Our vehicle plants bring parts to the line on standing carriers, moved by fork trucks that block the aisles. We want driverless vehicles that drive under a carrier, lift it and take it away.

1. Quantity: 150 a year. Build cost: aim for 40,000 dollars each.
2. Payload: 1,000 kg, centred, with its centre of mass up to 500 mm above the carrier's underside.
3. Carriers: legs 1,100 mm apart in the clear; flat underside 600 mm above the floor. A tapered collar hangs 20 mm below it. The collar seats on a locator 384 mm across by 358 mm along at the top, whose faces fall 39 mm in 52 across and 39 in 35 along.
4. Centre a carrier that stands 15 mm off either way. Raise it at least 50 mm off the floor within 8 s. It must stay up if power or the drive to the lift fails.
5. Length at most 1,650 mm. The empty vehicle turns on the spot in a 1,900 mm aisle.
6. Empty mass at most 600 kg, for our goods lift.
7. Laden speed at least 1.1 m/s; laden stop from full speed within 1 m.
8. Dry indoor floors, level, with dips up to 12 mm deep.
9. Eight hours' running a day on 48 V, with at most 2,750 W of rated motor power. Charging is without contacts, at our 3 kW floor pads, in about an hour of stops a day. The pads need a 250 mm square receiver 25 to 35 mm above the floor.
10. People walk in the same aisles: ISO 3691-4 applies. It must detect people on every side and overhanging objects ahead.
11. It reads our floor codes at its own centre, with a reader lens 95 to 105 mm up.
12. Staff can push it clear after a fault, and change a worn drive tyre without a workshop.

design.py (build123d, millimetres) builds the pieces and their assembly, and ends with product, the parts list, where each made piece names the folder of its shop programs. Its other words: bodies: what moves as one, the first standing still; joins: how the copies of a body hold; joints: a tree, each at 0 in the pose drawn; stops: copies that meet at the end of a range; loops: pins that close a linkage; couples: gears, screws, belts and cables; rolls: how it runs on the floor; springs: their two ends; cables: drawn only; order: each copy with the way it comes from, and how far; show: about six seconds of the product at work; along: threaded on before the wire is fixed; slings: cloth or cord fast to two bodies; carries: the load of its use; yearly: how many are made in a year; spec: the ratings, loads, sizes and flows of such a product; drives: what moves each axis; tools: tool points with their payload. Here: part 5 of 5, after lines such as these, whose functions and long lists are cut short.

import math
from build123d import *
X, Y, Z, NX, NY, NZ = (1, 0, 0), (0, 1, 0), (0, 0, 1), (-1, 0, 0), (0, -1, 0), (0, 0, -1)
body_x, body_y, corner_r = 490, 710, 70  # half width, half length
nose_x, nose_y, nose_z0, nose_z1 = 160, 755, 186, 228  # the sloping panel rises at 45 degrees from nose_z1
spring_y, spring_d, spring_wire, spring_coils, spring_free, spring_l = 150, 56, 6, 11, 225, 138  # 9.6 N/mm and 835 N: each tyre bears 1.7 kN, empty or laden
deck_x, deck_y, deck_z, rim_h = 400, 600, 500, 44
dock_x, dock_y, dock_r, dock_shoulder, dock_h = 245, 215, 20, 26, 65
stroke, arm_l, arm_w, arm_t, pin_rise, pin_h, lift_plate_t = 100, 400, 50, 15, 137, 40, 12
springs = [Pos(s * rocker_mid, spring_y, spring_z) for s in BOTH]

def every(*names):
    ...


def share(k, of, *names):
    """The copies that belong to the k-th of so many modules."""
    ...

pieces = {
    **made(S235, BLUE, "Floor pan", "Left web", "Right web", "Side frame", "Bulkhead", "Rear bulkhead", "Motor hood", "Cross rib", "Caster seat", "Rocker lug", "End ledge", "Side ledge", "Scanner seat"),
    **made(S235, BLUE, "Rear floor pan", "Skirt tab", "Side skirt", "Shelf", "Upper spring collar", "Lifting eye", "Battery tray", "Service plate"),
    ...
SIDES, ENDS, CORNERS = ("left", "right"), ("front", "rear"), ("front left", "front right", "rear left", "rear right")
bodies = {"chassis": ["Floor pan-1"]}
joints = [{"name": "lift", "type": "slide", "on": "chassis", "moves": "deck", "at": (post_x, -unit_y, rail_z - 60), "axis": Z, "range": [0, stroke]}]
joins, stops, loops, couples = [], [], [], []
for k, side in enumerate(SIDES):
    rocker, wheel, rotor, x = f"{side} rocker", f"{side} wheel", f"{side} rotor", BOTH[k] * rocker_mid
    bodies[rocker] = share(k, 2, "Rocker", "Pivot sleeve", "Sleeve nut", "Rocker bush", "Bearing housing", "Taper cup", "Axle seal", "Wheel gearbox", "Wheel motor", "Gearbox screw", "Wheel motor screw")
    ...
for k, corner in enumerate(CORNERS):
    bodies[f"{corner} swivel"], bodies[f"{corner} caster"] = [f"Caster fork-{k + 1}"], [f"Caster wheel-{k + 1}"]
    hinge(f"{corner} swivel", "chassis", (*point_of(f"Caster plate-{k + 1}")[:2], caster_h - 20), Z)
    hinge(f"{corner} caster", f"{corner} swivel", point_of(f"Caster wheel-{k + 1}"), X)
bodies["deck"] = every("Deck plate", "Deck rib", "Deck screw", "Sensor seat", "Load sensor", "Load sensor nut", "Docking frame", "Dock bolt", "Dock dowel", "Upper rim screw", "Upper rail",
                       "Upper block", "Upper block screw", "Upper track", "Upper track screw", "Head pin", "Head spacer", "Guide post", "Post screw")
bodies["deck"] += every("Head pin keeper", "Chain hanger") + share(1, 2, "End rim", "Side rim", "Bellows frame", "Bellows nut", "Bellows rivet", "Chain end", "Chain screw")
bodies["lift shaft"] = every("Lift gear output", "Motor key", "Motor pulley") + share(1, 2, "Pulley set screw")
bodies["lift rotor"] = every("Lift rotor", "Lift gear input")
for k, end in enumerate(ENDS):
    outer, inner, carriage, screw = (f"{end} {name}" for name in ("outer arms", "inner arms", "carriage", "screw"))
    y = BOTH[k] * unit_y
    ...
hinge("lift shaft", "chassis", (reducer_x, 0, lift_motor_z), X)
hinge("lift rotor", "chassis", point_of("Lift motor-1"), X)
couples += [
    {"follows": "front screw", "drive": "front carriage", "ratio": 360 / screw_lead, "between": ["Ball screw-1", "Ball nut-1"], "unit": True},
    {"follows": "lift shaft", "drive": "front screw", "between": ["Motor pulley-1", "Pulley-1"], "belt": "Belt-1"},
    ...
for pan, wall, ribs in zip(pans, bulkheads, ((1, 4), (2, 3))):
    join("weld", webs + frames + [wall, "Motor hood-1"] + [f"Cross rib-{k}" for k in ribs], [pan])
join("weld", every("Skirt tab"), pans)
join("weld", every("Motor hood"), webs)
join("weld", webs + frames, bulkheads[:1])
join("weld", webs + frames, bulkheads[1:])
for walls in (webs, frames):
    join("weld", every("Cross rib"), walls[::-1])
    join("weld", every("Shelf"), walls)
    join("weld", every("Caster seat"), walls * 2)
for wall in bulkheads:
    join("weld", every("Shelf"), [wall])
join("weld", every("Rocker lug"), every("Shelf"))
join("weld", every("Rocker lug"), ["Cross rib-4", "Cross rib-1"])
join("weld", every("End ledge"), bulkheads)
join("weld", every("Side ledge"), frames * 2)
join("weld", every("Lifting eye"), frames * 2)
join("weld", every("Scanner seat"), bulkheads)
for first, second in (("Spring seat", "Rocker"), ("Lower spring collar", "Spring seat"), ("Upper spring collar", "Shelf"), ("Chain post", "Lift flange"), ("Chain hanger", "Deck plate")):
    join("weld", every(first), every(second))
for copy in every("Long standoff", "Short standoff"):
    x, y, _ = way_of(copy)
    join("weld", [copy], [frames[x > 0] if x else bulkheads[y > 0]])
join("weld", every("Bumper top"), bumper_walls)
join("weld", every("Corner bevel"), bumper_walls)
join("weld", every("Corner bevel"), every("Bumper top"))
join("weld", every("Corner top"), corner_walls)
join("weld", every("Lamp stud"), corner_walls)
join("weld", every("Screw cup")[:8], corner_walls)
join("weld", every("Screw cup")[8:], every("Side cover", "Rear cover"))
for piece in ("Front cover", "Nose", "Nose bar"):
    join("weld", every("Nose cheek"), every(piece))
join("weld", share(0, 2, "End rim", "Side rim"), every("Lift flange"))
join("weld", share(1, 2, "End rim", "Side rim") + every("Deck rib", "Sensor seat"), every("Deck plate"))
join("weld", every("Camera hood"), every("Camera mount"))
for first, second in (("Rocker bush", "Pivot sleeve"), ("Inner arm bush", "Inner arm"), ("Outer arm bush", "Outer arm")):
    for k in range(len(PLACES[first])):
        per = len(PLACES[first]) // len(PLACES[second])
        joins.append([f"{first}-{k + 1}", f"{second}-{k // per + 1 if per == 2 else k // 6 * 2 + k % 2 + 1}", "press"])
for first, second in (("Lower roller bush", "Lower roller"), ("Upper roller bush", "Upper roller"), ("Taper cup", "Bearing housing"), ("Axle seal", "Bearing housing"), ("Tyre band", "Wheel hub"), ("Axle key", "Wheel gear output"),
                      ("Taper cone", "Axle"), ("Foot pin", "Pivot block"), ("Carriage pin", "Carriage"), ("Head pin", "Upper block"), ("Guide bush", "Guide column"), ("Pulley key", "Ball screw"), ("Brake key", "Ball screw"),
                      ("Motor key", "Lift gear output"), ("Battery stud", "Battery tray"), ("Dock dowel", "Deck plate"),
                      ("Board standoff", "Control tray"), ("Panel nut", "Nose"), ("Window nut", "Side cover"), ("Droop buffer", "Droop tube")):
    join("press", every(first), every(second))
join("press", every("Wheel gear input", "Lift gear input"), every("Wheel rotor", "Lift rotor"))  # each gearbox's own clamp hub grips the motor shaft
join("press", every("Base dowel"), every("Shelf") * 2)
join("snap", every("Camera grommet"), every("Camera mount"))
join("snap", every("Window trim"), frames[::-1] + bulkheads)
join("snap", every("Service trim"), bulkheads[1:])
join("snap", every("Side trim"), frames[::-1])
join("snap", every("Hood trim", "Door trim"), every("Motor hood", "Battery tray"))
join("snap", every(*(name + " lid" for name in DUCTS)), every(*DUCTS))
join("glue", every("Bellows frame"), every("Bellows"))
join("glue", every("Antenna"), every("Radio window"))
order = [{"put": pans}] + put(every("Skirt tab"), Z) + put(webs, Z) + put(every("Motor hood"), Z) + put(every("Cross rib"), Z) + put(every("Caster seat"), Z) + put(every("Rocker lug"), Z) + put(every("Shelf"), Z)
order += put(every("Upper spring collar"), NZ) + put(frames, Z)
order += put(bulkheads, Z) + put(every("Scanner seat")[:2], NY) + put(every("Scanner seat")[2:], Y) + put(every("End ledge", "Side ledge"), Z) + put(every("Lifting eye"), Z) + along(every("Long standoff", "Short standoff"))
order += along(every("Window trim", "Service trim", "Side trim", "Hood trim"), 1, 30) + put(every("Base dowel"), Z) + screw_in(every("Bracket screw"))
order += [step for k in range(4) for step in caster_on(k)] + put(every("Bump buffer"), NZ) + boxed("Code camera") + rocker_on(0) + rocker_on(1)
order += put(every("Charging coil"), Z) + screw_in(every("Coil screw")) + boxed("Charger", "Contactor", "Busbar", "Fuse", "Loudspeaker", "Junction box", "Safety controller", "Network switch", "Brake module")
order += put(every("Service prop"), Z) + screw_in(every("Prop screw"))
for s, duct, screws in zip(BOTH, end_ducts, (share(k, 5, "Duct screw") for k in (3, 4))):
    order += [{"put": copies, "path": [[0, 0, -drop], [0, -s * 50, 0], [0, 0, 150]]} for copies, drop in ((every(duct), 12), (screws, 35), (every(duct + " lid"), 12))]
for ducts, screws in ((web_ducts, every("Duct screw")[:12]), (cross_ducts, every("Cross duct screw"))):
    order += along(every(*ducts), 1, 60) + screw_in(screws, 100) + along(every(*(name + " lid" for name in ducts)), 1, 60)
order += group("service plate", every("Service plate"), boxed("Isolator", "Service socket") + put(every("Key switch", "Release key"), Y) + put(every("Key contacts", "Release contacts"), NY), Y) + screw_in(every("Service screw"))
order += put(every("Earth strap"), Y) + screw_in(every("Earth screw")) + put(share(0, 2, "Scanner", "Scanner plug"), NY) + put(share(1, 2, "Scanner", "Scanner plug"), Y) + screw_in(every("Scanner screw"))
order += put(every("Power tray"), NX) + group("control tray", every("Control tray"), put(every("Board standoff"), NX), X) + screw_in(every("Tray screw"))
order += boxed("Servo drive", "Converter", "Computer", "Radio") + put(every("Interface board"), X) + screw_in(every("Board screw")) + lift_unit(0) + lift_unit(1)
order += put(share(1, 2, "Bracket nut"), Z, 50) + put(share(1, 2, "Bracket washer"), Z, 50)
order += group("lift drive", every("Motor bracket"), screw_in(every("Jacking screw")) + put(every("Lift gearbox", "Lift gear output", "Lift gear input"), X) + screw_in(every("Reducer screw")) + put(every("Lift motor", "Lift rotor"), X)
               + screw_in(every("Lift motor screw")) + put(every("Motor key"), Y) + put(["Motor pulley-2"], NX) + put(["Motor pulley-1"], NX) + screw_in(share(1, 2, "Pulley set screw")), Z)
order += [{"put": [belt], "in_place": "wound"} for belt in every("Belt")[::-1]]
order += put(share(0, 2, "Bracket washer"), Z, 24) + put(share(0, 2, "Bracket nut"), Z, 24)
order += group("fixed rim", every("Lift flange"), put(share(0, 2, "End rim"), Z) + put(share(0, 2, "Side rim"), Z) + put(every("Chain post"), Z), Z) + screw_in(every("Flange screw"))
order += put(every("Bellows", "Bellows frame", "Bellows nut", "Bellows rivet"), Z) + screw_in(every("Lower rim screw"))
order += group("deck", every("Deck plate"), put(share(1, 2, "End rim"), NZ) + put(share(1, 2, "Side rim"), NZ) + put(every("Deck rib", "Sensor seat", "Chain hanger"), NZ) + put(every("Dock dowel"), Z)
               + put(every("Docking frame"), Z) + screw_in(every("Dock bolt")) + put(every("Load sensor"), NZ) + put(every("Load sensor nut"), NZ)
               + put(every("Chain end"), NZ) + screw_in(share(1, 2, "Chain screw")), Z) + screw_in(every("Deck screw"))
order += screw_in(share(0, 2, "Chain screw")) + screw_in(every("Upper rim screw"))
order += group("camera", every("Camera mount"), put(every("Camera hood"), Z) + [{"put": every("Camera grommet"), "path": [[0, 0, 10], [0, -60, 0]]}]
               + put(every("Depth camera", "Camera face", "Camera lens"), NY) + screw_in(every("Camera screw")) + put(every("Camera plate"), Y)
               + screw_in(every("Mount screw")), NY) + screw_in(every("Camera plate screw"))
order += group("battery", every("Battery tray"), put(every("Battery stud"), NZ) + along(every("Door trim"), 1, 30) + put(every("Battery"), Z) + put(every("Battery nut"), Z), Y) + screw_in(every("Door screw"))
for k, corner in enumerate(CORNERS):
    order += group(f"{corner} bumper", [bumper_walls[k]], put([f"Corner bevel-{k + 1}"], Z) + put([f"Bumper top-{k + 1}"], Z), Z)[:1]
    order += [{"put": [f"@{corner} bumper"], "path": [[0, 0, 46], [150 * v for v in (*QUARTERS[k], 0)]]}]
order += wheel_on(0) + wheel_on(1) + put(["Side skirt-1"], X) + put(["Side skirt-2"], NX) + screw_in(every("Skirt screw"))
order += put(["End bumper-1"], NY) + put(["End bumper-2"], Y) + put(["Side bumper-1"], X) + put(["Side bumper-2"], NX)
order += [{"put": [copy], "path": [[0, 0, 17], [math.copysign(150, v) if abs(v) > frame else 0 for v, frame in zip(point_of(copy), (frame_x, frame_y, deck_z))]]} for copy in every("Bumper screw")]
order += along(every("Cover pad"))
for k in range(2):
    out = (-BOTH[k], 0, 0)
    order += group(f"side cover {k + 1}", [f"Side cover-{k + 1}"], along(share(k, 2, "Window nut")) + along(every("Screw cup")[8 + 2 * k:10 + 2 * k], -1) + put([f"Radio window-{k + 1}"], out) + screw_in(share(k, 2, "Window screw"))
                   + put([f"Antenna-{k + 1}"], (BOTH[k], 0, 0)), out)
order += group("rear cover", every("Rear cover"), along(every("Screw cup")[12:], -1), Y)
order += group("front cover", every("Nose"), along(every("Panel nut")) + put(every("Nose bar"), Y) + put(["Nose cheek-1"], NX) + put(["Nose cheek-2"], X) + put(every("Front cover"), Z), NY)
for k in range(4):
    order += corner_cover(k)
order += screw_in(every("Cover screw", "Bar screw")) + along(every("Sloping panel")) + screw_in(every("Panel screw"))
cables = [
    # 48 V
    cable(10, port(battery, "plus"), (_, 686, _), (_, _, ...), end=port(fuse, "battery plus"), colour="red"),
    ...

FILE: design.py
product = {
    "name": "Underride lifting AMR",
    "yearly": 150,
    "pieces": pieces,
    "bodies": bodies,
    "joins": joins,
    "joints": joints,
    "stops": stops,
    "loops": loops,
    "couples": couples,
    "springs": [{"copy": f"Wheel spring-{k + 1}", "from": [f"{side} rocker", tuple(springs[k].position)], "to": ["chassis", tuple(springs[k].position + (0, 0, spring_l))]} for k, side in enumerate(SIDES)],
    "slings": [["Bellows-1", "chassis", "deck"]],
    "rolls": {"along": NY, "wheels": [[f"{side} wheel", f"Tyre-{k + 1}"] for k, side in enumerate(SIDES)] + [[f"{corner} caster", f"Caster wheel-{k + 1}"] for k, corner in enumerate(CORNERS)]},
    # Each screw brake holds 20 Nm against the 11 Nm with which the laden deck turns it back.
    # The lift drive's current limit keeps its peak within what the belts and the screws' locknuts bear.
    # The wheel drives' speed limit holds the vehicle to 1.1 m/s; the motors could turn the wheels at 720.
    "drives": [{"joint": f"{side} wheel", "by": share(k, 2, "Wheel motor", "Wheel rotor"), "rated": 72, "peak": 180, "speed": 631, "brake": True} for k, side in enumerate(SIDES)]
              + [{"joint": "lift", "by": every("Lift motor", "Lift rotor"), "rated": 15000, "peak": 18000, "speed": 17, "brake": True}],
    "tools": [{"on": "Docking frame-1", "at": (0, 0, deck_z + dock_h), "payload_kg": 1000}],
    # The carrier lies on the docking frame's ridge, 67 over the load sensors, which are set to switch at 80
    "carries": [{"on": ["Docking frame-1"], "newtons": 9810}],
    "cables": cables,
    "order": order,
    "show": [{"move": {"roll": 700}, "seconds": 1.5}, {"move": {"lift": stroke}, "seconds": 1.5}, {"light": True, "seconds": 0.3}, {"move": {"roll": 0}, "seconds": 1.5}, {"move": {"lift": 0}, "seconds": 1.5}],
    "spec": {"size": [2 * body_x, body_y + nose_y, deck_z + dock_h], "grams": 450000, "volts": 48, "watts": 2750, "run_hours": 8},
}
